Subject: Head section for our 480 V switchboards

We build low-voltage switchboards for factories and commercial buildings. We now need a floor-standing distribution section to stand at the head of each line-up, about 1,000 a year. It takes in the supply, protects it with a main breaker, feeds the branch circuits and passes power on to the next section.

The supply is 480 V, 60 Hz, three-phase, four-wire, 400 A, with 25 kA available. The cables are 3/0 AWG to 500 kcmil and come through the roof or the floor. The rooms are indoors and reach 40 °C. Build to UL 891 and IP20. Nobody should reach anything live without a tool.

We buy the branch breakers: sixteen three-pole and one two-pole, up to 125 A. A three-pole case is 76 x 135 x 71 mm, with poles at 25.4 mm. Leave at least four more such positions, and room for two later 250 A breakers, 105 x 165 mm with poles at 35 mm. Branch breakers must be changed from the front.

The main breaker is part of this job, because bought ones use up too much of our target of $5,000 factory cost, complete. It must carry 400 A all day, trip within two hours at 520 A, and trip at once somewhere between five and ten times its rating. It must open even if someone holds the handle, and its handle must never reach OFF while the contacts are welded.

Neighbouring frames are 2,286 mm high and 711 mm deep. They join ours with 5/16 in bolts at 152, 1,143 and 2,134 mm above the floor. Their bars are 50 mm wide, with 13.5 mm holes 20 and 60 mm from the end. Keep the section under 1,100 mm wide and 300 kg, and make it liftable from the top.

We are sheet-metal and busbar people. We have no frame welders, and a hardened press die needs 5,000 pieces a year to pay.

The designer's answer:

**Fitting the breakers between two neighbours**

The height is fixed at 2,286 mm, so I start there. With a vent panel at the bottom and one at the top, about 1,905 mm of front is left. A single column would need 21 branch breakers at 76 mm, two later ones at 105 mm and a main about 190 mm wide: 1,996 mm before any gaps. It doesn't fit. Two columns back to back do. Eleven rows give 22 positions, five more than the schedule needs.

In two columns the line ends face the middle and the load ends face outward. The branch cases end 190 mm from the centreline and the posts' inner faces stand at 459 mm, so each side keeps a cable gutter. The frame comes out 965 mm wide.

Feeding the breakers by wire from a distribution block would mean 50 phase wires a section, 50,000 a year to cut and terminate. I run three upright bars behind the breakers instead, and each row takes its power through three copper straps. Bars, rails and plates follow a 31.75 mm grid. A row is three steps, 95.25 mm, so the same strap kit lands on drilled holes at every height. Two breakers share each row's straps and connectors.

**Bars: the cost target chooses the metal**

UL 891 accepts 1.55 A/mm² in copper and 1.16 in aluminium without a heating test. A 50 x 10 aluminium bar with two M6 holes abreast keeps 38 x 10 = 380 mm², and 400 / 380 = 1.05 A/mm². Copper would need 7 mm of thickness and weigh 2.3 times as much, at a higher price per kilogram. The upright, through and neutral bars are therefore tinned 6101-T6. Copper stays where room is short: straps, connectors and the main's conductors.

The first peak at 25 kA is about 54 kA. At 101.6 mm spacing it pushes two bars apart with 2 x 10⁻⁷ x 54,000² / 0.1016 = 5.7 kN a metre. The worst support serves 397 mm of bar and takes 2.3 kN. Each support is a glass-polyester comb whose horns take this force sideways, so the fixing screws needn't. Four copper connectors carry phases and neutral to through bars at the rear, whose ends match the neighbours' splice.

**A frame without welding**

Four corner posts and two wide side posts run the full height and are tied at foot and head by rings of channels, all screwed. The corner post has six bends and the same hole pattern either way up, so one part fits all four corners. That makes 4,000 posts a year, enough to roll-form them from coil. Channels are punched, tapped and bent. Their threads are drawn up as collars, because 2.5 mm of sheet alone gives an M6 screw too few turns.

A hinged door would still need a closed front behind it. I leave it out and use shallow screwed pans, with a stack of dead-front plates between the two gutter covers. The gutter covers hide the plates' screws.

The 5,000-piece rule sorts most of the sheet parts. Twin plates (11,000 a year), gussets, standoffs, barrier supports and the row straps earn progressive dies. The main plate, blanks and covers are laser-cut and folded. Fibre parts are cut on cheap steel-rule dies. The 16,000 fillers and 11,000 row barriers are moulded in flame-retardant polycarbonate.

**A main breaker that opens in a held hand**

A link straight from handle to contacts would be simplest, but a held handle would then hold the contacts shut. I use a spring toggle hung from a latched cradle. In normal use the handle carries two springs past the toggle's centre, and the contacts snap. On a trip the cradle escapes, the toggle loses its upper support, and the contacts open wherever the handle is. The crossbar turns 20° and the tips lie 88 mm from its axis, which gives a gap of more than 25 mm.

Little force may be left for the trip unit to overcome. The cradle pulls on the primary latch with about 320 N on an arm of 6.9 mm. The latch's tail is held 31.75 mm from its pin, so 320 x 6.9 / 31.75 = 70 N reaches the trip bar's small hardened latch. That rests nearly over the bar's axis, so I estimate 8 to 10 N at the calibration screws.

For sensing, electronics would need transformers, a supply and a release coil. A heater, a bimetal and a magnet in each pole cost less. The manganin heater is 25 x 6 with 36 mm in circuit: about 0.1 milliohm, or 400² x 0.0001 = 16 to 17 W. It is also the single turn of the trip magnet.

Two horns on the handle's yoke meet the pin that drives the crossbar. If the tips are welded, that pin hardly moves and stops the handle about 10° short of OFF.

Case, cover, handle and crossbar are pressed from glass polyester, which withstands heat and arcs. Seven steel plates in each pole split the arc, and a duct carries its gas past the bars. The mechanism's frame is stainless 304: with its pins it forms a ring round phase B, and magnetic steel would heat there.

**Bought parts and order of assembly**

Branch breakers, insulators, conduit fittings, clinch nuts, screws and most pins are bought. The base ring, posts, cross channels and top ring go up first. Rails, supports and upright bars are joined on a bench and enter from the front as one unit. Then come neutral, connectors, through bars and ground bar, the row kits and the breakers. The main is built on its own bench, where its conductors are brazed before they meet any plastic. Dead front, roof and covers close the section.

**Check against the brief**

The model that follows doesn't have the catch that the 25 kA item calls for. That item and the proof of the handle's shield hold up its release, and so do the other tests still open.

- Frame height and depth, joining bolts and bar ends: met in the sizes given. The frame is 2,286 x 711 mm, 10 mm wide slots for the 7.9 mm bolts sit at 152, 1,143 and 2,134 mm, and the 50 mm bars have 13.5 mm holes 20 and 60 mm from the end. How deep the neighbours' bolts sit and where their bars run isn't in the brief, and I have to ask before release.
- Supply cables: the lugs' 22 mm bores take the whole range, up to 20.7 mm of conductor. Entry through the open floor is met. Entry through the roof is met by a 3 in conduit fitting over the left gutter, which leads down to the main's lugs; the neutral crosses at the foot of the section. Four 500 kcmil cables and the earth take about 1,930 of the 5,700 mm² in a 3 in thin-wall conduit, 34% against the 40% allowed. The 1-1/2 in fittings have a 41 mm bore: four such cables won't pass it together, and even four of 3/0 AWG overfill the conduit. A bought hole seal, packed with the section, takes the large fitting's place when the supply comes through the floor.
- Width: met, 965 mm over the frame and 978 over the cover screws' heads, against 1,100.
- Mass: met on estimate. Adding up the pieces gives about 260 kg against 300, and I plan lifting for that. Four M10 eyebolts, packed with the section, replace the roof's lifting bolts while it is slung. Neither they nor the hole seal are in the model yet. That the section can be lifted isn't shown: the 2.5 mm channel flanges that hold the nuts have to be worked out for a slanting sling, then proof-lifted.
- Positions: met, with 17 fitted, five spare, and a prepared row for two 250 A breakers. That row's left window is blanked until it is used.
- Front access: met. The gutter covers and a plate come off, the line screws are undone, and the breaker slides outward off its hooks.
- UL 891 spacings: on the upright bars the tightest place is a row strap's riser, 26.5 mm from the next bar, against 25.4. In the rows, straps and links as little as 7.1 mm apart depend on the fins between them. To be tested.
- Heating: to be tested. The aluminium bars are inside their limit, at worst 1.10 A/mm² at a splice hole. The main's copper straps run at 400 / 210 = 1.9, a row strap with two fully loaded 125 A breakers at 250 / 120 = 2.1, and one in the 250 A row at up to 400 / 168 = 2.4, all above the limit that needs no test, and higher still at their screw holes.
- IP20: the vents are 11 mm square and the widest gap beside the main's surround is just under 12, against 12.5. The base is open, so this holds only on a floor and with the conduits in. To be tested.
- Tool-only access: to be tested at the main's handle, where a shield covers live parts. Elsewhere met on a floor and with the conduits in, since every cover is screwed.
- Carrying 400 A and tripping at 520 A: to be tested. I estimate 16 minutes at 520 A. The magnetic trip is adjustable from about six to nine times by estimate, against the five to ten asked; each pole's pickup has to be measured at both ends.
- Opening with the handle held, and no OFF with welded tips: met by geometry. The horns' strength under a hard pull is to be tested.
- 25 kA: missed, and the weakest point. I expect the contacts to lift from about 11 kA peak, and nothing catches them open. Each contact arm needs a catch that holds it up until the mechanism has opened; its travel, strength and room have to be worked out before the test, since the cradle leaves hardly any space above the centre arm. The through bars, 127 mm apart, load each insulator sideways with 4.6 kN/m x 0.43 m = 2 kN; its rating for that has to be confirmed too.
- $5,000: not costed, so still open. Parts, tooling and assembly hours have to be priced before release. Aluminium bars, the screwed frame, shared row kits and the thermal-magnetic main serve it.

Three more weaknesses stay open. The main is fed at its load end, so its mechanism stays live when OFF and the handle's shield has to guard it. A dielectric test between mechanism and handle, with foil over the grip and over the shield's bare face in the slot, and the handle at ON, OFF and tripped, must prove that shield. The trip button lies behind the main plate, so a trip test needs the supply isolated and the plate off. You have yet to say whether that will do; if not, the plate needs a hole over the button. The toggle springs' hooks are highly stressed, about 1,300 MPa under a quick hand, and need a life test.

design.py (build123d, millimetres) builds the pieces and their assembly, and ends with product, the parts list, where each made piece names the folder of its shop programs. Its other words: bodies: what moves as one, the first standing still; joins: how the copies of a body hold; joints: a tree, each at 0 in the pose drawn; stops: copies that meet at the end of a range; loops: pins that close a linkage; followers: pushed along until they touch; springs: their two ends; order: each copy with the way it comes from, and how far; show: about six seconds of the product at work; yearly: how many are made in a year; spec: the ratings, loads, sizes and flows of such a product; tools: tool points with their payload; harnesses: wires and cables with their ends, holds and runs, cut to length. Part 1 of 5:

FILE: design.py
"""Low-voltage switchboard distribution section: 480 V, 400 A, three-phase, four-wire."""

from math import acos, asin, atan2, cos, degrees, dist, radians, sin, tan

from build123d import *


# ---- Frame. The front face lies at y = 0, the middle at x = 0.
WIDTH, DEPTH, HEIGHT = 965, 711, 2286
MID = HEIGHT / 2
STEP = 31.75  # the 1.25 in grid of rails, bars and plates
FRAME_T, FRAME_R = 2.5, 2
BRACKET_T, BRACKET_R, BRACKET_TOE = 2, 2, 14
COVER_T, COVER_R = 1.5, 1.2
POST_R, GUTTER_R = 2.4, 2  # the longest bends are a little rounder
TAP, CLEAR = 6, 7
TAP_5, CLEAR_5 = 5, 5.5
TAP_4, TAP_8, CLEAR_8 = 4, 8, 9
CLOSE_6, CLEAR_4, CLEAR_10 = 6.6, 4.5, 11
CONICAL_WASHER = {TAP_5: (11, 1.1), TAP: (14, 1.3), TAP_8: (18, 2)}  # DIN 6908, captive on the screws of joints that carry current
CLEAR_TAPPING = {2.9: 3.2, 3.5: 3.8}
COLLAR = {TAP: 2.3, TAP_5: 1.8}  # how high a tapped collar is drawn up from the sheet
TIGHT, SNUG, RUNNING = 0.03, 0.07, 0.1  # a reamed hole under its pin, and over it: in the toggle, where play costs wipe, and elsewhere
DRAFT, FINE_DRAFT, STEEP_DRAFT, SHUT_OFF = 1, 0.6, 5, 3  # on walls, on ribs and bores, on low steps, and where the halves of a mould shut on each other
RECESS = 21  # from the skin to the posts' seats and the dead front
PAN_DEPTH = RECESS - 0.5  # a cover bears on its standoffs, and its flanges stay just clear of the seats
CLINCH_5, CLINCH_6, CLINCH_8, CLINCH_SHANK = 6.4, 8.7, 10.5, 0.9  # holes for self-clinching nuts and standoffs
CLINCH_BITE = 0.15  # their knurls are larger than the holes by this
SEAM = 2  # between a cover and a post
SCREW_EDGE = 10  # from a cover's edge to its screws
POST_CHAMFER, POST_FRONT, POST_SIDE = 25, 40.5, 60
POST_FRONT_SEAT, POST_SIDE_SEAT = 70, 98
SIDE_POST_Y, SIDE_POST_W, SIDE_POST_SEAT = 322, 192, 26
JOIN_SLOT, JOIN_SLOT_R, JOIN_SLOT_Y, JOIN_SLOT_PITCH = (10, 24), 2, 41.5, 152.4  # for 5/16 in section joining bolts
JOIN_SLOT_Z = (JOIN_SLOT_PITCH, MID, HEIGHT - JOIN_SLOT_PITCH)
PLUG, PLUG_R, PLUG_EDGE = (27, 13, 4.5), 2, 1
PLUG_WALL, PLUG_LEG, PLUG_BARB, PLUG_PLAY = 2, (0.9, 5.8, 6), (0.45, 2.8, 0.5), 0.03  # leg: thick, wide, deep; barb: reach, depth, land
INNER_X, INNER_Y = WIDTH / 2 - RECESS - FRAME_T, RECESS + FRAME_T  # the posts' inner faces
RING_H, RING_FOOT, RING_LIP = 57, 46, 27  # base and top channels
FRONT_CHANNEL_L, SIDE_CHANNEL_L = 878, 570
RING_SCREW_Z, RING_SCREW_X, RING_SCREW_Y = (17, 40), 427, 84
LIP_HOLE, FOOT_HOLE = 17, 22  # from a channel's web
ANCHOR_D, ANCHOR_X, ANCHOR_IN, ANCHOR_ROOM = 14, 250, 28, 28  # the lip is notched for the socket
LIFT_Y, LIFT_IN, CLINCH_10 = (-160, 160), 16, 14  # four M10 eyebolts take the place of the lifting bolts when it is slung
GUSSET_HOLES, GUSSET_NEAR, GUSSET_FAR, GUSSET_HALF, GUSSET_LIP, GUSSET_INSET = (60, 100), 40, 95, 72, 15, 6  # clear of the conduit above it
CROSS_H, CROSS_DEPTH, CROSS_SCREW = 76, 28, 20
CROSS_FRONT_Y = 197.5
CROSS_REAR_Y = 2 * SIDE_POST_Y - CROSS_FRONT_Y
CROSS_FRONT_Z, CROSS_REAR_Z = (9.5 * STEP, 28.5 * STEP, 62.5 * STEP), (28.5 * STEP, 50.5 * STEP)

# ---- Skin
COVER_W = WIDTH - 2 * (POST_FRONT + SEAM)
COVER_SCREW_X = COVER_W / 2 - SCREW_EDGE
VENT_H, VENT_Z, VENT_SCREW_Z, VENT_WASHER = 189, 95.5, (2 * STEP, 5 * STEP), (20, 6.6, 1.5)
VENT_HOLE, VENT_PITCH, VENT_COLUMNS, VENT_ROWS, VENT_FIELD_PITCH, VENT_FIELD_Z = 11, STEP / 2, 12, 8, 234, 114
GUTTER_IN, GUTTER_H = 222, 1903
GUTTER_W, GUTTER_X = COVER_W / 2 - GUTTER_IN, (COVER_W / 2 + GUTTER_IN) / 2
GUTTER_OUTER_Z, GUTTER_INNER_Z = (10 * STEP, MID, HEIGHT - 10 * STEP), (241, HEIGHT - 241)
GUTTER_SCREW_X = GUTTER_IN + SCREW_EDGE
HALF_H, HALF_Z = MID - SEAM, (MID / 2, 3 * MID / 2)  # side and rear covers are split at half height
SIDE_SCREW_Z = (129, 987, HEIGHT - 987, HEIGHT - 129)
NARROW_Y = (POST_SIDE + SEAM, SIDE_POST_Y - SIDE_POST_W / 2 - SEAM)
WIDE_Y = (SIDE_POST_Y + SIDE_POST_W / 2 + SEAM, DEPTH - POST_SIDE - SEAM)
SIDE_POST_HOLE = SIDE_POST_W / 2 + SEAM + SCREW_EDGE
REAR_SCREW = 13 * STEP
REAR_SCREW_Z = [z + s * REAR_SCREW for z in HALF_Z for s in (-1, 0, 1)]
ROOF_T, ROOF_INSET, ROOF_SCREW_X = 1.5, 1, (-300, 0, 300)
HUB_Y, BLACK_HUB_X, LARGE_HUB_X, SMALL_HUBS = 100, 40, (121, 207), ((-250, 93), (-385, 436))
SUPPLY_HUB_AT, SUPPLY_HUB = (-352, 128), dict(thread=87.5, body=106, high=66, bore=78, hole=91, nut=106)  # trade size 3, over the left gutter
LARGE_HUB = dict(thread=47.8, body=58, high=48, bore=41, hole=50, nut=60)  # trade size 1-1/2
SMALL_HUB = dict(thread=33.2, body=40, high=52, bore=26, hole=35, nut=44)  # trade size 1

# ---- Dead front: a stack of plates on the grid
ROW, ROWS, POLE = 3 * STEP, 11, 25.4
THREE, TWO = (-POLE, 0, POLE), (-POLE, 0)  # a branch breaker's poles
ROW_Z = [59.5 * STEP - k * ROW for k in range(ROWS)]  # from the top
END_STRIP_Z, TALL_BLANK_Z, THIN_BLANK_Z, TOP_BLANK_Z = (7 * STEP, 65 * STEP), 12 * STEP, 16.5 * STEP, 62.5 * STEP
MAIN_Z, SPARE_Z = 20.5 * STEP, 26 * STEP
PLATE_STEPS = {"End strip": 2, "Tall blank": 8, "Thin blank": 1, "Main plate": 7, "Spare plate": 4, "Twin plate": 3, "Top blank": 3}
PLATE_W, PLATE_FOLD_W, PLATE_FOLD, PLATE_GAP, PLATE_SCREW_X = 508, 446, 11, 0.8, 244
WINDOW_X, WINDOW, WINDOW_R = 118.5, (81, 77.2), 0.8
FILLER_X, FILLER_PILOT, TAG_HOLE, TAG_HOLE_X, MAIN_TAG_HOLE_X = 163.5, 2.8, 2.8, (6.35, 69.5), (31.5, 94)
SPARE_WINDOW_X, SPARE_WINDOW, SPARE_COVER, SPARE_COVER_SCREW = 158, (85, 58), (96, 74), (38, 26)
MAIN_WINDOW_X, MAIN_WINDOW, MAIN_COVER, MAIN_COVER_SCREW = 146, (88, 76), (96, 95), (38, 35)
COVER_EAR, WINDOW_BLANK, WINDOW_BLANK_STUD = 7.5, (116, 70), 51  # round a window cover's nut; the blank behind the left spare window
FILLER_L, FILLER_W, FILLER_H, FILLER_WALL, FILLER_EAR, FILLER_TAB, FILLER_LAP = 85.3, 25, 4, 2, 10, (6, 18), 1
FILLER_RIB_X, FILLER_RIB_H = (10, 82), 7
FILLER_HOOK, FILLER_HOOK_W, FILLER_HOOK_Y = (3, COVER_T + 0.45, 1.6, 0.8), 2.6, (-11, 11)  # reach, gap for the painted plate, thickness, lead-in
TAG_T, TAG, DARK_TAG, NAME_PLATE, BOARD_PLATE = 1.5, (89, 30), (74, 24), (206, 63.5), (125, 63.5)
# What each row holds, left and right, from the top: a breaker ON or OFF, or fillers
ON, OFF, EMPTY, TWO_POLE = "on", "off", "empty", "two-pole"
POSITIONS = [(EMPTY, EMPTY), (OFF, OFF), (OFF, OFF), (EMPTY, OFF), (ON, OFF), (ON, OFF), (ON, OFF), (ON, OFF), (OFF, ON), (EMPTY, TWO_POLE), (ON, EMPTY)]
LEFT_TAG_ROWS, RIGHT_TAG_ROWS, TAG_AT = (1, 2, 4, 5, 6, 7), (1, 2, 4, 6, 7), (31.5, 16.5)
DARK_TAGS, DARK_TAG_AT, SPARE_TAG_X = ((8, -1), (8, 1), (10, -1)), (37.5, -3), -69
SHORT_TAG, SHORT_TAG_ROW, SHORT_TAG_AT = (66, 26), 3, (44, 20)
NAME_PLATE_Z, BOARD_PLATE_Z = 1973, 2000
FRONT_RAIL_X, FRONT_RAIL_LEG, FRONT_RAIL_L = (224, 276), 15, 1900
FRONT_RAIL_Y = RECESS + COVER_T
STANDOFF_Z, STANDOFF_SCREW_X, STANDOFF_WEB_X, STANDOFF_END_X, STANDOFF_W = (9.5 * STEP, 28 * STEP, 62.5 * STEP), 263, 252, 271, 30  # between two rows' cables

# ---- Bus
BAR_W, BAR_T, BUS_Y, PHASE_PITCH = 50, 10, 157.5, 101.6
BUS_BACK = BUS_Y + BAR_T
BUS_Z = (16 * STEP, 63 * STEP)
STRAP_HOLE_X = (92.1, 111.1)  # the inner one 3.625 in from phase B
SUPPORT_Z = [k * STEP for k in (17, 24, 37, 49, 61)]
SUPPORT_L, SUPPORT_W, SUPPORT_BASE, SUPPORT_WALL, SUPPORT_BOSS, SUPPORT_HORN = 400, 28, 10, (310, 10), 20, 8
RAIL_L, RAIL_BACK_X, RAIL_WEB_X, RAIL_HOLE_X, RAIL_EDGES = 56 * STEP, 185, 205, 228, (168, 245)
SUPPORT_Y, SUPPORT_NOTCH = CROSS_FRONT_Y - FRAME_T, BAR_W + 0.8
SUPPORT_SEAT = SUPPORT_Y - BUS_BACK
INSERT_D, INSERT_L, INSERT_WAIST, INSERT_PROUD = 10, 20, 8.5, 0.5  # a blind brass insert with a groove that the resin fills; the bar bears on it
JOINT_Z = {"A": 47 * STEP, "B": 43 * STEP, "C": 39 * STEP, "N": 35 * STEP}
BAR_X = {"A": -PHASE_PITCH, "B": 0, "C": PHASE_PITCH, "N": 320}
NEUTRAL_Z, NEUTRAL_LUG_Z, NEUTRAL_MAIN_LUG_Z = (270, MID), [(16 + 2 * k) * STEP for k in range(6)], 13 * STEP
HEAVY_T, HEAVY_R = 6, 7.5  # connectors, main straps and ground bar
CONNECTOR_LAP, CONNECTOR_DROP = 32, 46
CONNECTOR_WASHER, TAP_WASHER = (23, 10.5, 2.5), (29, 13, 3)  # DIN 6796, under head and nut
UPRIGHT_W, UPRIGHT_LIP, UPRIGHT_END, UPRIGHT_T, UPRIGHT_R = 48, 28, 32, 4, 4  # at 25 kA each insulator bears on it with 82 N m
POST_INSULATOR, NEUTRAL_INSULATOR = 40, 30
THROUGH_Y, THROUGH_L = CROSS_REAR_Y + UPRIGHT_T + POST_INSULATOR, 860
THROUGH_Z = {phase: z - 2 * CONNECTOR_DROP for phase, z in JOINT_Z.items()}
SPLICE_D, SPLICE_HOLES = 13.5, (20, 60)  # bar end 50
GROUND_Y, GROUND_W, GROUND_L, GROUND_SPLICE_X = 490, 40, 910, (385, 410)
GROUND_LUG_X, BOND_X = [*(-36 * k for k in range(6)), -320], 228  # the last lug takes the supply's earth: 3 AWG copper or 1 AWG aluminium
BOND_Z, LOCK_WASHER = 8.5 * STEP, (11.8, 6.5, 1.6)  # DIN 127 B
LUG, LUG_BORE, LUG_BORE_Z, LUG_FLOOR, LUG_CORNER, LUG_SCREW, LUG_PITCH = (30, 32, 50), 22, 23, 4.5, 2, 20, 1.5  # 3/0 AWG to 500 kcmil
LUG_LIP, LUG_LIP_PLAY = (5, 4), 0.2  # thick, deep
LUG_FIXING_L, LUG_WASHER = 20, (18, 8.4, 2)  # M8 at 15 N m on a DIN 6796 washer: 9.4 kN, 10 MPa on the lug's face
SMALL_LUG_W, SMALL_LUG_TANG, SMALL_LUG_BARREL, SMALL_LUG_H, SMALL_LUG_BORE = 18, (-8, 5), (10, 26), 24, 10  # to 1/0 AWG
SMALL_LUG_BORE_Z, SMALL_LUG_CORNER = 11, 1
TERMINAL_BAR, TERMINAL_BAR_SCREW, TERMINAL_BAR_X, TERMINAL_BAR_Z = (144, 14, 16), 64, 115, 31.25 * STEP
WAYS, WAY_PITCH, WAY_BORE, WAY_Z = 11, 10, 7, 5.5  # to 4 AWG; with the six lugs, a neutral and a ground way for each branch

# ---- Mounting kit of a twin row
BRANCH_Y = 93  # the breakers' backs
STRAP_T, STRAP_R = 5, 5
OUTER_STRAP_W, OUTER_STRAP_X = 24, (122, 54, 12)  # foot's end, riser, pad's end
CENTRE_STRAP_W, CENTRE_STRAP_LEG = 19, 16
LINK_L, LINK_W, LINK_SCREW_X, LINE_SCREW_X = 100, 16, 22, 41
BARRIER, BARRIER_SCREW_X = (420, 92, 3), 201
FIN_L, FIN_T, FIN_FRONT, FIN_BACK, FIN_ROOT, OUTER_FIN = 150, 2.4, 28, 24, 0.7, 44  # over 50.8 of surface between the phases, UL 891
HOOK_X, HOOK_W, HOOK_T, HOOK_LIP, HOOK_GAP, HOOK_ROOT = 170, 10, 2.5, 4, 3.1, 0.5
KIT_WEB_X, KIT_TOP_X, KIT_W = 214, 160, 60

# ---- Mounting kit of the spare row, for two breakers of the 250 A frame. Its left window is blanked from behind.
SPARE_POLE, SPARE_LINE_X, SPARE_LINK = 35, 86.5, (198, 25)
SPARE_Y, SPARE_PAD_Y = 112, 104  # the breakers' backs and their line terminals
SPARE_STRAP_W, SPARE_STRAP_Y, SPARE_STRAP_X, SPARE_LINK_SCREWS = 28, 41, (122, 60, 5), (15, 35)
SPARE_FOOT_Y, SPARE_CENTRE_LEG, SPARE_CENTRE_SCREW = 1.5 * STEP, 28, 8
SPARE_BARRIER, SPARE_FIN_L, SPARE_FIN_FRONT, SPARE_OUTER_FIN = (428, 122, 3), 248, 32, 58
SPARE_INNER_FIN_L = 148  # in front, the fins between the phases end at the line ends of two cases 105 x 165
LINK_CAP_DEPTH, LINK_CAP_WALL = 38, 1.2  # caps cover the links beyond the fins until a breaker is fitted

# ---- Branch breaker (bought). X runs to the line end from the handle, Z to the front from the back.
BRANCH_X, BRANCH_ENDS, BRANCH_FACE, BRANCH_SHOULDER, BRANCH_H = 129.5, (-60.5, 74.5), (-28, 50), 68, 71
BRANCH_SLOT, BRANCH_PIVOT, BRANCH_DRUM, BRANCH_THROW, BRANCH_GRIP = (41, 20.5), 44.5, 26, 16, (10, 12, 44)
BRANCH_SKIRT, BRANCH_SCREW, BRANCH_LUG_X = 68, (41, 32), -51
BRANCH_SLOT_DEPTH, BRANCH_HUB, BRANCH_PLAY, BRANCH_EDGE = 12, 5, 0.4, 0.6
RATING_PANEL, RATING_PANEL_AT, RATING_PANEL_DEPTH = (53, 22), (4, 24.5), 0.8
LINE_TAB_W, LINE_TAB_Z, LINE_TAB_X = 13, (STRAP_T, STRAP_T + 3), (BRANCH_ENDS[1] - 8, BRANCH_X - LINE_SCREW_X + 7)
LOAD_LUG_W, LOAD_LUG_Z, LOAD_LUG_BORE, LOAD_LUG_BORE_Z, LOAD_SCREW, LOAD_KEY_HOLE = 16, (14, 38), 10, 24, (9.5, 44), 11
HOOK_NOTCH_L, HOOK_NOTCH_H, FIN_GROOVE = 9.5, 6, 4.2
FACE_SCREW_D, FACE_SCREW_L, FACE_SCREW_SEAT, FACE_SCREW_ROOM = 3, 12, BRANCH_H - 3, 6.5

# ---- Main breaker. X runs to the line end from the middle of the handle's slot, Y along the crossbar, Z to the front from the back.
MAIN_X, MAIN_Y, MAIN_POLE = -151, 126, 63.5
POLES, WALLS = (MAIN_POLE, 0, -MAIN_POLE), (-MAIN_POLE / 2, MAIN_POLE / 2)  # A, B, C, and the walls between them
ESCUTCHEON, ESCUTCHEON_Z, HANDLE_SLOT = (75, 72), 108, (60, 40)
SLOT_LIP = 3.2  # behind the grip at the slot's OFF end
HANDLE_W, GRIP_T, GRIP_TIP, GRIP_ROOT, GRIP_L, GRIP_CRANK, GRIP_ROUND = 39, 14, 12, 63.5, 33, 27, 3
GRIP_HOLE, GRIP_HOLE_AT = 6, 24
# The case
CASE_X, CASE_W, CASE_SPLIT, CASE_TOP, CASE_LOW, CASE_STEP_X, FLOOR, CASE_ROOF, CASE_CORNER = (-158, 140), 190, 40, 102, 86, -70, 8, 5, 3
BAY_W, TRIP_BAY_X, ARC_BAY_X, LINE_BAY_X, STRAP_BAY_W = 52, (-115.2, 63.5), (66.5, 108.5), 100, 38
MECH_BAY_X, SIDE_BAY_X, MECH_BAY_W, SIDE_BAY_W = -50, -40, 59, 48  # from here on, the centre pole takes room from its neighbours
LUG_BAY_X, LUG_BAY_W, LUG_BAY_FLOOR, CABLE_PORT, KEY_HOLE = (-153.5, -118.2), 45, 11, 27, 11.8  # shut but for the cable and a 10 mm key
GATE_W, GATE_PLAY = 33.8, 0.3  # tongues of the cover shut the slots through which the terminals are laid in
THROAT_W, THROAT_GATE_W, OVERRUN = 14, 46.8, 1.5  # the throats' lintels catch the flying arms this far past OFF
TONGUE_X, TONGUE_Y = ((-124, -113), (-103, -85), (-73, -66), (-51, -25), (-3, 107)), 33.5  # they part the poles at the case's seam
TONGUE_W, TONGUE_H, TONGUE_PLAY = 4, 4, 0.2
CASE_SCREWS = [(x, y) for x in (-108, 113) for y in WALLS]
CASE_SCREW_SEAT, CASE_PILOT, CASE_CLEAR, HEAD_ROOM = 47, (3.5, 20), 4.8, 10.5
PHASE_BARRIER_T, PHASE_BARRIER_END, PHASE_BARRIER_Z, PHASE_BARRIER_R, ROUTER_R = 3, 215, (-24, 90), 6, 1.5
KEY_X, KEY_HEAD, KEY_NECK, KEY_SLOT, KEY_PLAY = (121, 129), 16, 10, 4.2, 0.4  # the pocket of its T-shaped key, at the seam: half heights; the play is what the draft leaves
GROOVE_X, GROOVE_W, CORING_X, CORING_W, CORING_DEPTH = 134, 4.4, (103, 127), 11, 15
BACK_SHEET_X, BACK_SHEET_W, BACK_SHEET_T = (-166, 98), 186, 1.5
MOUNT_X, MOUNT_SLOT_W = -134, 12.8
DUCT, DUCT_WALL, DUCT_Z, DUCT_END, DUCT_PLAY = (50, 65), 2, 23, 300, 0.4  # each pole's arc gas leaves beyond the last phase bar
DUCT_BRIDGE_X, DUCT_SCREW_X, DUCT_SCREW_SEAT, DUCT_SCREW_ROOM = 118.5, 113.5, 98, 8.6
# The poles
TERMINAL_T, LINE_SEAT, LOAD_SEAT, MECH_SEAT = 6, 3.3, 6.5, 4
TERMINAL_TOP, LOAD_TOP = FLOOR + TERMINAL_T, LUG_BAY_FLOOR + TERMINAL_T
LINE_X, LINE_W, LINE_FIX_X, LINE_BOLT_X = (47, 140), 30, 53, 129
LOOP_END, LOOP_W, LOOP_TONGUE_X, LOOP_TONGUE_W, LOOP_SLOT = 107, 45, (59, 93), 18, 4.5  # the current turns back under the tip and blows the arc along the tongue
LOAD_X, LOAD_NECK_X, MAIN_LUG_X, LOAD_FIX = (-152.5, -108), -115.5, -134, 13.5
LUG_NUT, LUG_NUT_PLAY = (13, 25, 8), 0.5  # 38 MPa on the terminal, which yields at 70 once brazing has softened it
HEATER_X, HEATER_W, HEATER_FIX_X, HEATER_PAD_L = (-108, -54), 25, -60, 14  # manganin, 36 long to the braids: 0.1 milliohm, 17 W at 400 A
TIP, TIP_X, TIP_CORNER, TIP_CROWN = (14, 10, 2.5), 74, 1, 40  # a wipe of 3, of which play and spring of the linkage take 1.2
BRAID_X, BRAID_Y, BRAID_Z, BRAID_RISE, BRAID_DROOP, BRAID_L = -72, 6.2, -3, 19, 8, 42.4  # two a pole; they point at the crossbar's axis, so that their length changes little
BRAID_BLOCK = (5, 25, 28)
CROSSBAR, CROSSBAR_SQ, CROSSBAR_NECK, CROSSBAR_L, JOURNAL_D, JOURNAL_PLAY, OPENING = (-14, CASE_SPLIT), 18, (16, 13), 156, 17.6, 0.3, 20
ARM_PIN, ARM_X, ARM_H, ARM_T, ARM_LIFT, ARM_HORN = (30, -16.5), (-13.5, 96), 15, 10, 4, 8  # about the crossbar's axis
CARRIER_GAP, CENTRE_CARRIER_GAP, CARRIER_EYE, CARRIER_Z, CARRIER_R, HOOD_X, HOOD_Z = 10.6, 14.6, 12.5, (-22.5, 2), 1, (43, 57), 4
CONTACT_SPRING, CONTACT_SPRING_X, SPRING_NOTCH = (9, 1.6, 4, 17.4), 50, (9.4, 2)  # outside, wire, coils, free length: 34 N as the tips meet, 43 to 49 N home
# The mechanism
PIVOT, FRAME_PIN, LINK_PIN, SPACER = 5, 6, 4, (8, 6.4, 23.3)
YOKE_BORE, HANDLE_PIN_L, HANDLE_PIN_HEAD, HANDLE_PIN_SET = 7, 2.6, (10, 0.8), (7.5, 1.2)  # a shoulder rivet: its shoulder's length, its head, and the head that is set
KNEE_PIN_L, ANCHOR_PIN_L, DRIVE_PIN_L, HOOK_GROOVE = 38, 50, 40, (3, 0.5)  # the groove for a spring's hook: width, depth
TOGGLE_PIN, UPPER_LINK, UPPER_LINK_T, UPPER_LINK_Y, LOWER_LINK_Y = (12, 71), 21, 3, 3.6, 6.2
KNEE_SHORT, LINK_EYE, LINK_STOP_R, LINK_FAN_W, LINK_FAN_SPREAD = 4.5, 5.5, 10, 11, 22  # when ON, the upper links stand this many degrees short of dead centre
HANDLE_PIN, YOKE_W, YOKE_H, YOKE_LEG, YOKE_WAIST = (8, 48), 50.4, 54.5, 20, 7
ANCHOR_R, ANCHOR_LEAD = 44.5, 17  # about the handle's pivot: the toggle snaps shut at 33 degrees from OFF, and open at 16
HORN_W, HORN_JOGGLE, HORN_THROAT, HORN_T, HORN_AT = 38.4, (-6, -16.5), 1, 6, 11  # with welded tips, the yoke's horns meet the drive pin so far from OFF
HANDLE_TRIPPED, HANDLE_RESET = 17, 7  # from OFF: where the tripped cradle stops the handle, and where it is down again
SHIELD_R, SHIELD_SPAN, SHIELD_W, SHIELD_PLAY, HANDLE_SCREW_Y, HANDLE_PILOT = (55.5, 57.8), 54.5, 55, 0.4, 7, (2.9, 12.5)  # 13 of air round the shield to the live yoke
TOGGLE_SPRING, TOGGLE_SPRING_Y = (14.6, 2.6, 9, 40.6), 14.8  # the pair pulls 380 N when ON, and 620 N at most as the toggle snaps shut; the hooks have the coil's diameter
MECH_W, MECH_FOOT_X, MECH_Z, MECH_SCREWS, MECH_PAD_W, MECH_CORNER = 55, (0, 21), 12, ((13, 18), (13, -18)), 50, 5
MECH_WALL = ((21, 32), (51, 56), (48, 87), (36, 87), (-31, 66.5), (-31, 54.5), (0, 54.5))  # from the foot round the pins and back over the crossbar
CRADLE_PIN, CRADLE_T, CRADLE_TRIP, CRADLE_STOP, CRADLE_HALF, CRADLE_R = (42, 81), 4, 14.3, (44.5, 62), 6, 2  # a trip opens the contacts fully, even with the toggle straight
CRADLE_BACK, CRADLE_BELLY, CRADLE_RAMP, CRADLE_DWELL, CRADLE_BEAK = 79, 64.5, 44, 1.5, 8  # the anchor pin resets it up the ramp, and holds it on the dwell
# The latches and the trip unit
LATCH_PIN, HOOK_AT, HOOK_BITE, HOOK_HEAD, LATCH_REST = (-25, 61), (4.5, 12), 1, 4.5, 2  # the cradle's 320 N on the hook leave 50 N on the tail, 70 at most; it lets go with 0.5 to spare
HOOK_SLOPE = 12  # of hook and nose: the cradle opens the latch on an arm of 6.9, even dry, up to a friction of 0.45
LATCH_PLAY = 1.2  # at the OFF end the handle takes the cradle's nose this far under the hook
TAIL_Z, TAIL_POST_X, TAIL_SEAT, TOOTH_L, TAIL_PEG = (-7.8, -3.8), (-37, -31), (1, 5), 3, (3.6, 3)  # about the latch pin
TAIL_DIP_X, TAIL_DIP_Z, TAIL_ROOT = -21, (-9.8, -6.3), (-7, -2)  # under the handle's shield
TRIP_BAR, TRIP_D, TRIP_L, TRIP_TURN, PADDLE_T, PADDLE_W, PADDLE_OUT = (-57, CASE_SPLIT), 8, 178, 8, 5, 48, 14
TRIP_FINGER_X, TRIP_FINGER_Y, TRIP_FINGER_W, TRIP_FINGER_H, TRIP_PILOT = (-13.5, -6.5), 9.5, 10, 39, (2.5, 11)  # about the trip bar's axis
CALIBRATION_Z, CALIBRATION_GAP, CALIBRATION_L = 33, 3.8, 30  # gap, bite and flex take 6.2 of a bimetal's travel: it makes 5.5 at most at 1.05 times the rating, 6.9 at least at 1.3
LATCH_L, LATCH_W, LATCH_T, LATCH_Z, LATCH_POST_X, LATCH_SCREW = 12, 20, 1.9, 49, (2.5, 12), (7.2, 6)
LATCH_BITE, LATCH_SET, LATCH_BEVEL = 0.5, 0.6, 55  # the tail's greased tooth bears over the trip bar's axis; slots let the bite be set by this each way
TRIP_SPRING, TRIP_SPRING_X, SPRING_PEG, SIDE_POST, SIDE_POST_AT = (7, 0.6, 9, 26), -67, 4.6, (9.6, 13), -21
RETURN_SPRING, RETURN_SPRING_AT, RETURN_SPRING_SEAT, RETURN_PADDLE_W = (7, 0.8, 10, 26), (-47, -44), 22, 9  # with the trip spring 190 N mm on the bar, against 135 of friction at most
BUTTON, BUTTON_D, BUTTON_TOP, BUTTON_HOLE, BUTTON_BOSS, BUTTON_PLAY = (-47.5, MAIN_POLE - 10), 5, 99, 3.5, 11, 0.5  # push to trip, with a pen
BIMETAL_X, BIMETAL, BIMETAL_FOOT = -90, (1, 25, 59.5), 9  # brazed on the heater's hottest place; bends toward the line end, 0.054 mm a kelvin
MAGNET_X, MAGNET_L, MAGNET_W, MAGNET_T, MAGNET_Z, MAGNET_PLAY = -105, 18.2, 41, 7, (3.8, 19.5), 0.6
LEVER, LEVER_D, LEVER_L, LEVER_FREE, LEVER_TAIL, LEVER_WINDOW = (-79, CASE_SPLIT), 6, 58, 4, 11, ((-15, -5), 28)  # runs free for 4 degrees, then strikes the trip bar
ARMATURE_L, ARMATURE_T, ARMATURE_DROP, ARMATURE_BOSS, ARMATURE_SCREW_Y = 16, 4, 12.5, 7.5, 6.5
ARMATURE_SPRING, ARMATURE_SPRING_AT, ARMATURE_SPRING_SEAT = (7, 1, 10, 24.5), (-88, -19.5), 20  # pulls in at seven times the rated current
PICKUP_L, PICKUP_BOSS, PICKUP_BOSS_Z = 45, 11, 72  # each pole's pickup screw sets its gap, for six to nine times
ARC_PLATE_X, ARC_T, ARC_Z, ARC_NOTCH, ARC_TAB, ARC_SLOT_W = (68, 102), 1.5, [23 + 8 * k for k in range(7)], 89, 14, 3.2
CHEEK_X, CHEEK_Y, BAFFLE_Z, BAFFLE_TAB, ARC_SHIELD_X = (68, 107), 23, (14.4, 96.4), 24, (30, 105)  # a chute has 0.5 all round where its bay is narrowest, and 0.6 under the roof
TAB_GRIP, BAFFLE_HOLE, BAFFLE_PITCH, BAFFLE_HOLES = 0.08, 5, (8, 8), (5, 7)
# The main's mounting kit
MAIN_STRAP_W, MAIN_STRAP_KNEE, MAIN_STRAP_SLOPE, MAIN_STRAP_END, MAIN_B_RISER, MAIN_B_HOLES = 35, 62, 60, 13, -46, (0, 16)
MAIN_BRACKET_W, MAIN_BRACKET_WEB = 96, 246


# ---------------------------------------------------------------- Geometry that follows from the sizes

def polar(origin, radius, angle):
    return origin[0] + radius * cos(radians(angle)), origin[1] + radius * sin(radians(angle))


def bearing(a, b):
    return degrees(atan2(b[1] - a[1], b[0] - a[0]))


def turned(point, angle, origin=(0, 0)):
    return polar(origin, dist((0, 0), point), bearing((0, 0), point) + angle)


def knee(top, opening):
    """The folded toggle's knee under its top pin, with the crossbar open by this angle."""
    foot = turned(ARM_PIN, opening, CROSSBAR)
    span = dist(top, foot)
    return polar(top, UPPER_LINK, bearing(top, foot) - degrees(acos((UPPER_LINK**2 + span**2 - LOWER_LINK**2) / (2 * UPPER_LINK * span))))


def seen(point, origin, angle=0):
    """A point as a piece sees it that lies at the origin, turned by the angle."""
    return polar((0, 0), dist(origin, point), bearing(origin, point) - angle)


def tilt(point, level):
    """How far a point turns about (0, 0) until it stands at this level."""
    reach = dist((0, 0), point)
    return round(abs(degrees(asin(level / reach) - asin(point[1] / reach))), 2)


def grid(low, high):
    """Heights of the fixing holes between two levels."""
    return [(k + 0.5) * STEP for k in range(round(low / STEP), round(high / STEP))]


def plate_screws(name):
    """Heights of a plate's screws above its middle."""
    reach = (PLATE_STEPS[name] - 1) * STEP / 2
    return [-reach] if PLATE_STEPS[name] < 3 else [-reach, reach]


SIDES = (-1, 1)
HANDLE_OFF = tilt((GRIP_ROOT, GRIP_T / 2), HANDLE_SLOT[0] / 2 - SLOT_LIP + HANDLE_PIN[0])  # each way from upright
HANDLE_ON = tilt((ESCUTCHEON_Z - HANDLE_PIN[1], HANDLE_SLOT[0] / 2 - HANDLE_PIN[0]), GRIP_T / 2)
HANDLE_THROW = round(HANDLE_OFF + HANDLE_ON, 2)
ANCHOR_AT = polar((0, 0), ANCHOR_R, 90 - ANCHOR_LEAD)
ANCHOR = turned(ANCHOR_AT, HANDLE_OFF, HANDLE_PIN)
RIVET_TAIL = round((PIVOT**2 * BRACKET_T + HANDLE_PIN_SET[0]**2 * HANDLE_PIN_SET[1]) / (PIVOT - RUNNING)**2, 1)
HOOKED = turned(HOOK_AT, 0, LATCH_PIN)
CRADLE_LATCHED = round(degrees(LATCH_PLAY / dist(CRADLE_PIN, HOOKED)), 2)
NOSE = seen(HOOKED, CRADLE_PIN, -CRADLE_LATCHED)
LATCHED_PIN = turned(seen(TOGGLE_PIN, CRADLE_PIN), -CRADLE_LATCHED, CRADLE_PIN)
ARM_PIN_ON, ARM_PIN_OFF = (turned(ARM_PIN, opening, CROSSBAR) for opening in (0, OPENING))
KNEE_ON = polar(LATCHED_PIN, UPPER_LINK, bearing(LATCHED_PIN, ARM_PIN_ON) - KNEE_SHORT)
LOWER_LINK = dist(KNEE_ON, ARM_PIN_ON)
KNEE_OFF = knee(TOGGLE_PIN, OPENING)
LINK_OFF, LINK_ON = bearing(TOGGLE_PIN, KNEE_OFF), bearing(LATCHED_PIN, KNEE_ON) + CRADLE_LATCHED
HOOK_OVER = PIVOT / 2 - HOOK_GROOVE[1] + TOGGLE_SPRING[1] / 2  # from a pin's axis to the wire of the hook round it
TOGGLE_SPRING_ENDS = [polar(a, HOOK_OVER, bearing(b, a)) for a, b in ((KNEE_OFF, ANCHOR), (ANCHOR, KNEE_OFF))]
ARM_TOP = -CROSSBAR_SQ / 2
CARRIER_CHEEKS = [y + s * (gap + BRACKET_T) / 2 for y, gap in zip(POLES, (CARRIER_GAP, CENTRE_CARRIER_GAP, CARRIER_GAP)) for s in SIDES]
THROAT_TOP = CROSSBAR[1] + (ARC_BAY_X[0] + GATE_PLAY - CROSSBAR[0]) * tan(radians(OPENING + OVERRUN)) + ARM_TOP / cos(radians(OPENING + OVERRUN))
CONTACT_SPRING_ENDS = [turned((CONTACT_SPRING_X, z), OPENING, CROSSBAR) for z in (ARM_TOP - SPRING_NOTCH[1], HOOD_Z)]
BRAID_END = turned((ARM_X[0] - BRAID_BLOCK[0], BRAID_Z), OPENING, CROSSBAR)
BAFFLE_X = CHEEK_X[1] - ARC_T / 2
LATCH_SCREWS, LATCH_POST_H = [(LATCH_SCREW[0], s * LATCH_SCREW[1]) for s in SIDES], LATCH_Z - TRIP_BAR[1]
HOOK_THROAT, TOOTH = seen(turned(NOSE, 0, CRADLE_PIN), LATCH_PIN, -LATCH_REST)[0], seen((TRIP_BAR[0] + LATCH_BITE / 2, LATCH_Z), LATCH_PIN)
HOOK_FACE = [(x, HOOK_AT[1] + (x - HOOK_AT[0]) * tan(radians(HOOK_SLOPE))) for x in (HOOK_THROAT, HOOK_AT[0] + HOOK_BITE)]
LATCH_FALL = round(LATCH_REST + tilt(seen(turned((-LATCH_BITE / 2, LATCH_POST_H), -TRIP_TURN, TRIP_BAR), LATCH_PIN), TAIL_Z[0]), 2)
ARMATURE_X = MAGNET_X - LEVER[0]
ARMATURE_SCREWS = [(ARMATURE_X, s * ARMATURE_SCREW_Y) for s in SIDES]
LEVER_TURN = round(LEVER_FREE + tilt((ARMATURE_X - ARMATURE_L / 2, -ARMATURE_DROP - ARMATURE_T), MAGNET_Z[1] - LEVER[1]), 2)
PICKUP_TIP = turned((ARMATURE_X - TAP_5 / 2, PADDLE_T / 2), -LEVER_FREE, LEVER)[1]
ARMATURE_SPRING_ENDS = [(ARMATURE_SPRING_AT[0], z) for z in (
    ARMATURE_SPRING_SEAT, turned((ARMATURE_SPRING_AT[0] + ARMATURE_SPRING[0] / 2 - LEVER[0], -PADDLE_T / 2), -LEVER_FREE, LEVER)[1])]
TRIP_FINGERS = [y + TRIP_FINGER_Y for y in POLES]
FINGER_FACES = [x - s * CALIBRATION_Z * tan(radians(FINE_DRAFT)) for s, x in zip(SIDES, TRIP_FINGER_X)]
TRIP_SPRING_ENDS = [(TRIP_SPRING_X, z) for z in (
    TRIP_BAR[1] + PADDLE_T, turned((TRIP_SPRING_X + TRIP_SPRING[0] / 2 - LATCH_PIN[0], TAIL_SEAT[0]), -LATCH_REST, LATCH_PIN)[1])]
RETURN_SPRING_ENDS = [(RETURN_SPRING_AT[0], z) for z in (RETURN_SPRING_SEAT, TRIP_BAR[1])]
BUTTON_FOOT = CASE_SPLIT + PADDLE_T / 2 + BUTTON_PLAY
SPARE_FIXINGS = [(s * BARRIER_SCREW_X, k * SPARE_POLE / 2) for s in SIDES for k in SIDES]
BLANK_STUDS = [(s * WINDOW_BLANK_STUD - SPARE_WINDOW_X, 0) for s in SIDES]
NEUTRAL_LUG_ASIDE, LUG_COUNTERBORE = (BAR_W - LUG[1]) / 2, LUG_SCREW - LUG_PITCH
WAY_X = [(k - (WAYS - 1) / 2) * WAY_PITCH for k in range(WAYS)]
GUSSET_SPOTS = [turned(p, 45) for far in GUSSET_HOLES for p in ((far, LIP_HOLE), (LIP_HOLE, far))]
ROOF_SPOTS = [(x, DEPTH / 2 + s * (DEPTH / 2 - INNER_Y - FOOT_HOLE)) for s in SIDES for x in ROOF_SCREW_X]
LIFT_SPOTS = [(s * (INNER_X - LIFT_IN), DEPTH / 2 + y) for s in SIDES for y in LIFT_Y]
UP, DOWN = (Align.CENTER, Align.CENTER, Align.MIN), (Align.CENTER, Align.CENTER, Align.MAX)


# ---------------------------------------------------------------- Features

def fold(plane, line, t, r, length):
    """Adds a sheet of thickness t, bent along its middle line with inside radius r, centred on the plane."""
    ways = [bearing(a, b) for a, b in zip(line, line[1:])]
    turns = [0, *((b - a + 180) % 360 - 180 for a, b in zip(ways, ways[1:])), 0]
    faces = {s: [polar(p, s * t / 2 / cos(radians(turn / 2)), way + turn / 2 + 90) for p, way, turn in zip(line, [ways[0], *ways], turns)] for s in SIDES}
    with BuildSketch(plane) as section:
        Polygon(*faces[-1], *faces[1][::-1], align=None)
        for s in SIDES:
            for corner, turn in zip(faces[s], turns):
                if turn:
                    fillet(section.vertices().sort_by_distance(corner)[0], r if s * turn > 0 else r + t)
    extrude(section.sketch, amount=length / 2, both=True)


def pierce(plane, spots, d, reach=8):
    """Cuts round holes, to this reach on both sides of the plane."""
    with Locations(*[plane.location * Pos(*spot) for spot in spots]):
        Cylinder(d / 2, 2 * reach, mode=Mode.SUBTRACT)


def collars(plane, spots, d, t, way=1):
    """Draws tapped collars out of a sheet. They stand on the plane, along its normal or against it."""
    with Locations(*[plane.location * Pos(*spot) for spot in spots]):
        Cylinder((d + t) / 2, COLLAR[d], align=UP if way > 0 else DOWN)
    pierce(plane, spots, d, 2 * t)


def window(plane, spots, size, r=0, reach=8):
    """Cuts rectangular openings with corners of radius r."""
    with BuildSketch(plane) as holes:
        with Locations(*spots):
            RectangleRounded(*size, r) if r else Rectangle(*size)
    extrude(holes.sketch, amount=reach, both=True, mode=Mode.SUBTRACT)


def block(xs, width, zs, ys=(0,), draft=0, mode=Mode.ADD, r=0):
    """Adds or cuts blocks between two x, centred on each y, which narrow by the draft from the first z to the second."""
    with BuildSketch(Plane.XY.offset(zs[0])) as plan:
        with Locations(*[((xs[0] + xs[1]) / 2, y) for y in ys]):
            RectangleRounded(abs(xs[1] - xs[0]), width, r) if r else Rectangle(abs(xs[1] - xs[0]), width)
    rise(plan, zs, draft, mode)


def boss(spots, d, zs, draft=0, mode=Mode.ADD):
    """Adds or cuts round posts, which narrow by the draft from the first z to the second."""
    with BuildSketch(Plane.XY.offset(zs[0])) as plan:
        with Locations(*spots):
            Circle(d / 2)
    rise(plan, zs, draft, mode)


def rise(plan, zs, draft, mode):
    extrude([f if zs[1] > zs[0] else -f for f in plan.sketch.faces()], amount=abs(zs[1] - zs[0]), taper=draft, mode=mode)


def trough(width, depth, t):
    """Middle line of a channel whose back lies on 0, with its legs downward."""
    return [((t - width) / 2, -depth), ((t - width) / 2, -t / 2), ((width - t) / 2, -t / 2), ((width - t) / 2, -depth)]


def pan(width, high, depth=PAN_DEPTH, t=COVER_T, r=COVER_R):
    """Adds a pan with its face on z = 0, four flanges and open, relieved corners."""
    relief = 2 * (r + t) + t
    fold(Plane.XZ, trough(width, depth, t), t, r, high - relief)
    fold(Plane.YZ, trough(high, depth, t), t, r, width - relief)


def about(middle, length):
    return middle - length / 2, middle + length / 2


def mirrored(xs, ys):
    return [(s * x, y) for s in SIDES for x in xs for y in ys]


# ---------------------------------------------------------------- Frame

def make_corner_post():
    """About the cabinet's corner, at half height. The same either way up, so it fits all four corners."""
    h = FRAME_T / 2
    crease, seat = POST_CHAMFER + h * tan(radians(22.5)), RECESS + h
    with BuildPart() as post:
        fold(Plane.XY, [(POST_FRONT_SEAT, seat), (POST_FRONT - h, seat), (POST_FRONT - h, h), (crease, h), (h, crease),
                        (h, POST_SIDE - h), (seat, POST_SIDE - h), (seat, POST_SIDE_SEAT)], FRAME_T, POST_R, HEIGHT)
        front, side = Plane.XZ.offset(-seat), Plane.YZ.offset(seat)
        covers = sorted({s * (MID - z) for s in SIDES for z in (*VENT_SCREW_Z, *GUTTER_OUTER_Z, *REAR_SCREW_Z)})
        rings = [s * (MID - z) for s in SIDES for z in RING_SCREW_Z]
        pierce(front, [(WIDTH / 2 - COVER_SCREW_X, z) for z in covers], CLINCH_6)
        pierce(front, [(WIDTH / 2 - RING_SCREW_X, z) for z in rings], CLEAR)
        pierce(side, [(NARROW_Y[0] + SCREW_EDGE, z - MID) for z in SIDE_SCREW_Z], CLINCH_6)
        pierce(side, [(RING_SCREW_Y, z) for z in rings], CLEAR)
        window(Plane.YZ, [(JOIN_SLOT_Y, z - MID) for z in JOIN_SLOT_Z], JOIN_SLOT, JOIN_SLOT_R)
    return post.part


def make_side_post():
    """A hat section with its face on z = 0 and its length along y."""
    h = FRAME_T / 2
    half = [(SIDE_POST_W / 2 - h, -h), (SIDE_POST_W / 2 - h, -RECESS - h), (SIDE_POST_W / 2 + SIDE_POST_SEAT, -RECESS - h)]
    with BuildPart() as post:
        fold(Plane.XZ, [(-x, z) for x, z in half[::-1]] + half, FRAME_T, POST_R, HEIGHT)
        seat = Plane.XY.offset(-RECESS)
        members = sorted({z + s * CROSS_SCREW for z in CROSS_FRONT_Z + CROSS_REAR_Z for s in SIDES}) + [RING_H / 2, HEIGHT - RING_H / 2]
        pierce(seat, mirrored([SIDE_POST_HOLE], [z - MID for z in SIDE_SCREW_Z]), CLINCH_6)
        pierce(seat, mirrored([SIDE_POST_HOLE], [z - MID for z in members]), CLEAR)
        window(Plane.XY, mirrored([JOIN_SLOT_PITCH / 2], [z - MID for z in JOIN_SLOT_Z]), JOIN_SLOT, JOIN_SLOT_R)
    return post.part


def ring_channel(length, in_web, in_lip):
    """Adds a channel along x, web on y = 0 and foot on z = 0, with tapped collars on its inside."""
    h = FRAME_T / 2
    fold(Plane.YZ, [(RING_FOOT, h), (h, h), (h, RING_H - h), (RING_LIP, RING_H - h)], FRAME_T, FRAME_R, length)
    collars(Plane.XZ.offset(-FRAME_T), in_web, TAP, FRAME_T, -1)
    collars(Plane.XY.offset(RING_H - FRAME_T), mirrored(in_lip, [LIP_HOLE]), TAP, FRAME_T, -1)


def make_front_channel():
    with BuildPart() as channel:
        ring_channel(FRONT_CHANNEL_L, mirrored([RING_SCREW_X], RING_SCREW_Z), [INNER_X - u for u in GUSSET_HOLES])
        collars(Plane.XY.offset(FRAME_T), [(x, FOOT_HOLE) for x in ROOF_SCREW_X], TAP, FRAME_T)
        pierce(Plane.XY, mirrored([ANCHOR_X], [ANCHOR_IN]), ANCHOR_D)
        window(Plane.XY.offset(RING_H), mirrored([ANCHOR_X], [ANCHOR_IN]), (ANCHOR_ROOM, ANCHOR_ROOM))
    return channel.part


def make_side_channel():
    middle = DEPTH / 2
    posts = mirrored([middle - RING_SCREW_Y], RING_SCREW_Z) + mirrored([SIDE_POST_Y + s * SIDE_POST_HOLE - middle for s in SIDES], [RING_H / 2])
    with BuildPart() as channel:
        ring_channel(SIDE_CHANNEL_L, posts, [*(middle - INNER_Y - u for u in GUSSET_HOLES), GROUND_Y - middle])
        pierce(Plane.XY, [(x, LIFT_IN) for x in LIFT_Y], CLINCH_10)
    return channel.part


def make_gusset():
    """About the inner corner of the ring, with y along the diagonal."""
    h = FRAME_T / 2
    with BuildPart() as gusset:
        fold(Plane.YZ, [(GUSSET_NEAR, h), (GUSSET_FAR, h), (GUSSET_FAR, GUSSET_LIP)], FRAME_T, FRAME_R, 2 * GUSSET_HALF)
        with BuildSketch():
            Polygon((GUSSET_NEAR - GUSSET_INSET, GUSSET_NEAR), (GUSSET_HALF, GUSSET_NEAR), (GUSSET_HALF, GUSSET_HALF + GUSSET_INSET), align=None)
            mirror(about=Plane.YZ)
        extrude(amount=FRAME_T, both=True, mode=Mode.SUBTRACT)
        pierce(Plane.XY, GUSSET_SPOTS, CLEAR)
    return gusset.part

def make_cross_channel():
    tab_hole = CROSS_FRONT_Y - (SIDE_POST_Y - SIDE_POST_HOLE)
    with BuildPart() as channel:
        pan(2 * INNER_X, CROSS_H, CROSS_DEPTH, FRAME_T, FRAME_R)
        for s in SIDES:
            collars(Plane.YZ.offset(s * (INNER_X - FRAME_T)), mirrored([CROSS_SCREW], [tab_hole]), TAP, FRAME_T, -s)
        collars(Plane.XY.offset(-FRAME_T), mirrored([RAIL_BACK_X], [-STEP / 2, STEP / 2]), TAP, FRAME_T, -1)
        pierce(Plane.XY, mirrored([BAR_X["N"]], [0]), CLOSE_6)
    return channel.part


# ---------------------------------------------------------------- Skin

def cover(width, high, screws, r=COVER_R):
    with BuildPart() as panel:
        pan(width, high, r=r)
        pierce(Plane.XY, screws, CLEAR)
    return panel.part


def vent_spots():
    return [(field * VENT_FIELD_PITCH + (i - (VENT_COLUMNS - 1) / 2) * VENT_PITCH, VENT_FIELD_Z - VENT_Z + (j - (VENT_ROWS - 1) / 2) * VENT_PITCH)
            for field in (-1, 0, 1) for i in range(VENT_COLUMNS) for j in range(VENT_ROWS)]


def make_vent_panel():
    with BuildPart() as panel:
        pan(COVER_W, VENT_H)
        pierce(Plane.XY, mirrored([COVER_SCREW_X], [z - VENT_Z for z in VENT_SCREW_Z]), CLEAR)
        with Locations(*vent_spots()):
            Box(VENT_HOLE, VENT_HOLE, 4 * COVER_T, mode=Mode.SUBTRACT)
    return panel.part


def make_gutter_cover():
    outer = [(COVER_SCREW_X - GUTTER_X, z - MID) for z in GUTTER_OUTER_Z]
    return cover(GUTTER_W, GUTTER_H, outer + [(GUTTER_SCREW_X - GUTTER_X, z - MID) for z in GUTTER_INNER_Z], GUTTER_R)


def side_cover(edges):
    width = edges[1] - edges[0]
    return cover(width, HALF_H, mirrored([width / 2 - SCREW_EDGE], [z - HALF_Z[0] for z in SIDE_SCREW_Z[:2]]))


def make_narrow_side_cover():
    return side_cover(NARROW_Y)


def make_wide_side_cover():
    return side_cover(WIDE_Y)


def make_rear_cover():
    return cover(COVER_W, HALF_H, mirrored([COVER_SCREW_X], [-REAR_SCREW, 0, REAR_SCREW]))


def make_roof():
    with BuildPart() as roof:
        with BuildSketch() as plan:
            with Locations((0, DEPTH / 2)):
                Rectangle(WIDTH - 2 * ROOF_INSET, DEPTH - 2 * ROOF_INSET)
            chamfer(plan.vertices(), POST_CHAMFER)
        extrude(amount=ROOF_T)
        pierce(Plane.XY, ROOF_SPOTS, CLEAR)
        pierce(Plane.XY, LIFT_SPOTS, CLEAR_10)
        pierce(Plane.XY, [(x, HUB_Y) for x in (BLACK_HUB_X, *LARGE_HUB_X)], LARGE_HUB["hole"])
        pierce(Plane.XY, SMALL_HUBS, SMALL_HUB["hole"])
        pierce(Plane.XY, [SUPPLY_HUB_AT], SUPPLY_HUB["hole"])
    return roof.part


def make_slot_plug():
    """Closes a joining slot that isn't used. About its seat on the post; two legs spring from the cap's roof and catch behind the sheet."""
    (length, width, high), (thick, leg_w, leg_l), (reach, ledge, land) = PLUG, PLUG_LEG, PLUG_BARB
    outer, roof = JOIN_SLOT[1] / 2 - PLUG_PLAY, high - PLUG_WALL
    inner = outer - thick
    toe = inner + (roof + leg_l) * tan(radians(DRAFT))
    with BuildPart() as cap:
        block(about(0, length), width, (0, high), draft=STEEP_DRAFT, r=PLUG_R)
        fillet(cap.edges().group_by(Axis.Z)[-1], PLUG_EDGE)
        block(about(0, 2 * length), width - 2 * PLUG_WALL, (0, roof), draft=DRAFT, mode=Mode.SUBTRACT)  # open at both ends for a screwdriver
        fillet(cap.faces().filter_by(Plane.XY).sort_by(Axis.Z)[-2].edges().filter_by(Axis.X), PLUG_WALL / 4)
    with BuildPart() as plug:
        with BuildSketch(Plane.XZ):
            Polygon((inner, roof), (toe, -leg_l), (outer - reach / 2, -leg_l), (outer + reach, -ledge - land), (outer + reach, -ledge),
                    (outer, -ledge), (outer, roof), align=None)
            mirror(about=Plane.YZ)
        extrude(amount=leg_w / 2, both=True)
        block(about(0, length), leg_w, (roof, -leg_l), draft=DRAFT, mode=Mode.INTERSECT)
        add(cap.part)
        ceiling = plug.faces().filter_by(Plane.XY).sort_by(Axis.Z)[-2]
        fillet([edge for root in ceiling.inner_wires() for edge in root.edges().filter_by(Axis.Y)], PLUG_WALL / 4)
    return plug.part


def plate(name, windows=None, size=None, holes=(), cover_screw=None):
    """A dead-front plate, folded back along top and bottom; its screwed ends lie under the gutter covers."""
    high = PLATE_STEPS[name] * STEP - PLATE_GAP
    with BuildPart() as panel:
        fold(Plane.YZ, trough(high, PLATE_FOLD, COVER_T), COVER_T, COVER_R, PLATE_FOLD_W)
        Box(PLATE_W, high - 2 * COVER_R - 3 * COVER_T, COVER_T, align=DOWN)
        pierce(Plane.XY, mirrored([PLATE_SCREW_X], plate_screws(name)), CLEAR)
        if windows:
            with BuildSketch() as openings:
                with Locations(*mirrored([windows], [0])):
                    Rectangle(*size)
                for x, y in diagonal(cover_screw) if cover_screw else []:  # two corners stay, for the nuts of the right window's cover
                    with Locations((windows + x, y)):
                        Rectangle(2 * COVER_EAR, 2 * COVER_EAR, mode=Mode.SUBTRACT)
                fillet(openings.vertices(), WINDOW_R)
            extrude(amount=-COVER_T, mode=Mode.SUBTRACT)
        if cover_screw:
            pierce(Plane((windows, 0, 0)), diagonal(cover_screw), CLINCH_5)
        for spots, d in holes:
            pierce(Plane.XY, spots, d)
    return panel.part


def make_twin_plate():
    return plate("Twin plate", WINDOW_X, WINDOW, [(mirrored([FILLER_X], THREE), FILLER_PILOT), (mirrored(TAG_HOLE_X, THREE), TAG_HOLE)])


def make_spare_plate():
    return plate("Spare plate", SPARE_WINDOW_X, SPARE_WINDOW, [(mirrored(TAG_HOLE_X, [0]), TAG_HOLE), (BLANK_STUDS, TAP_4)], SPARE_COVER_SCREW)


def make_main_plate():
    notches = [(MAIN_X + MAGNET_X, y) for y in POLES]  # in its edge, for the driver of the pickup screws
    return plate("Main plate", MAIN_WINDOW_X, MAIN_WINDOW, [(mirrored(MAIN_TAG_HOLE_X, [0]), TAG_HOLE), (notches, CLEAR_8)], MAIN_COVER_SCREW)


def make_end_strip():
    return plate("End strip", holes=[(mirrored([GUTTER_SCREW_X], [GUTTER_INNER_Z[0] - END_STRIP_Z[0]]), CLINCH_6)])


def make_tall_blank():
    return plate("Tall blank")


def make_thin_blank():
    return plate("Thin blank")


def make_top_blank():
    return plate("Top blank")


def diagonal(spot):
    return [(-spot[0], spot[1]), (spot[0], -spot[1])]


def flat(size, t, holes=()):
    """A flat rectangle on z = 0 with sets of holes."""
    with BuildPart() as sheet:
        Box(*size, t, align=UP)
        for spots, d in holes:
            pierce(Plane.XY, spots, d, 2 * t)
    return sheet.part
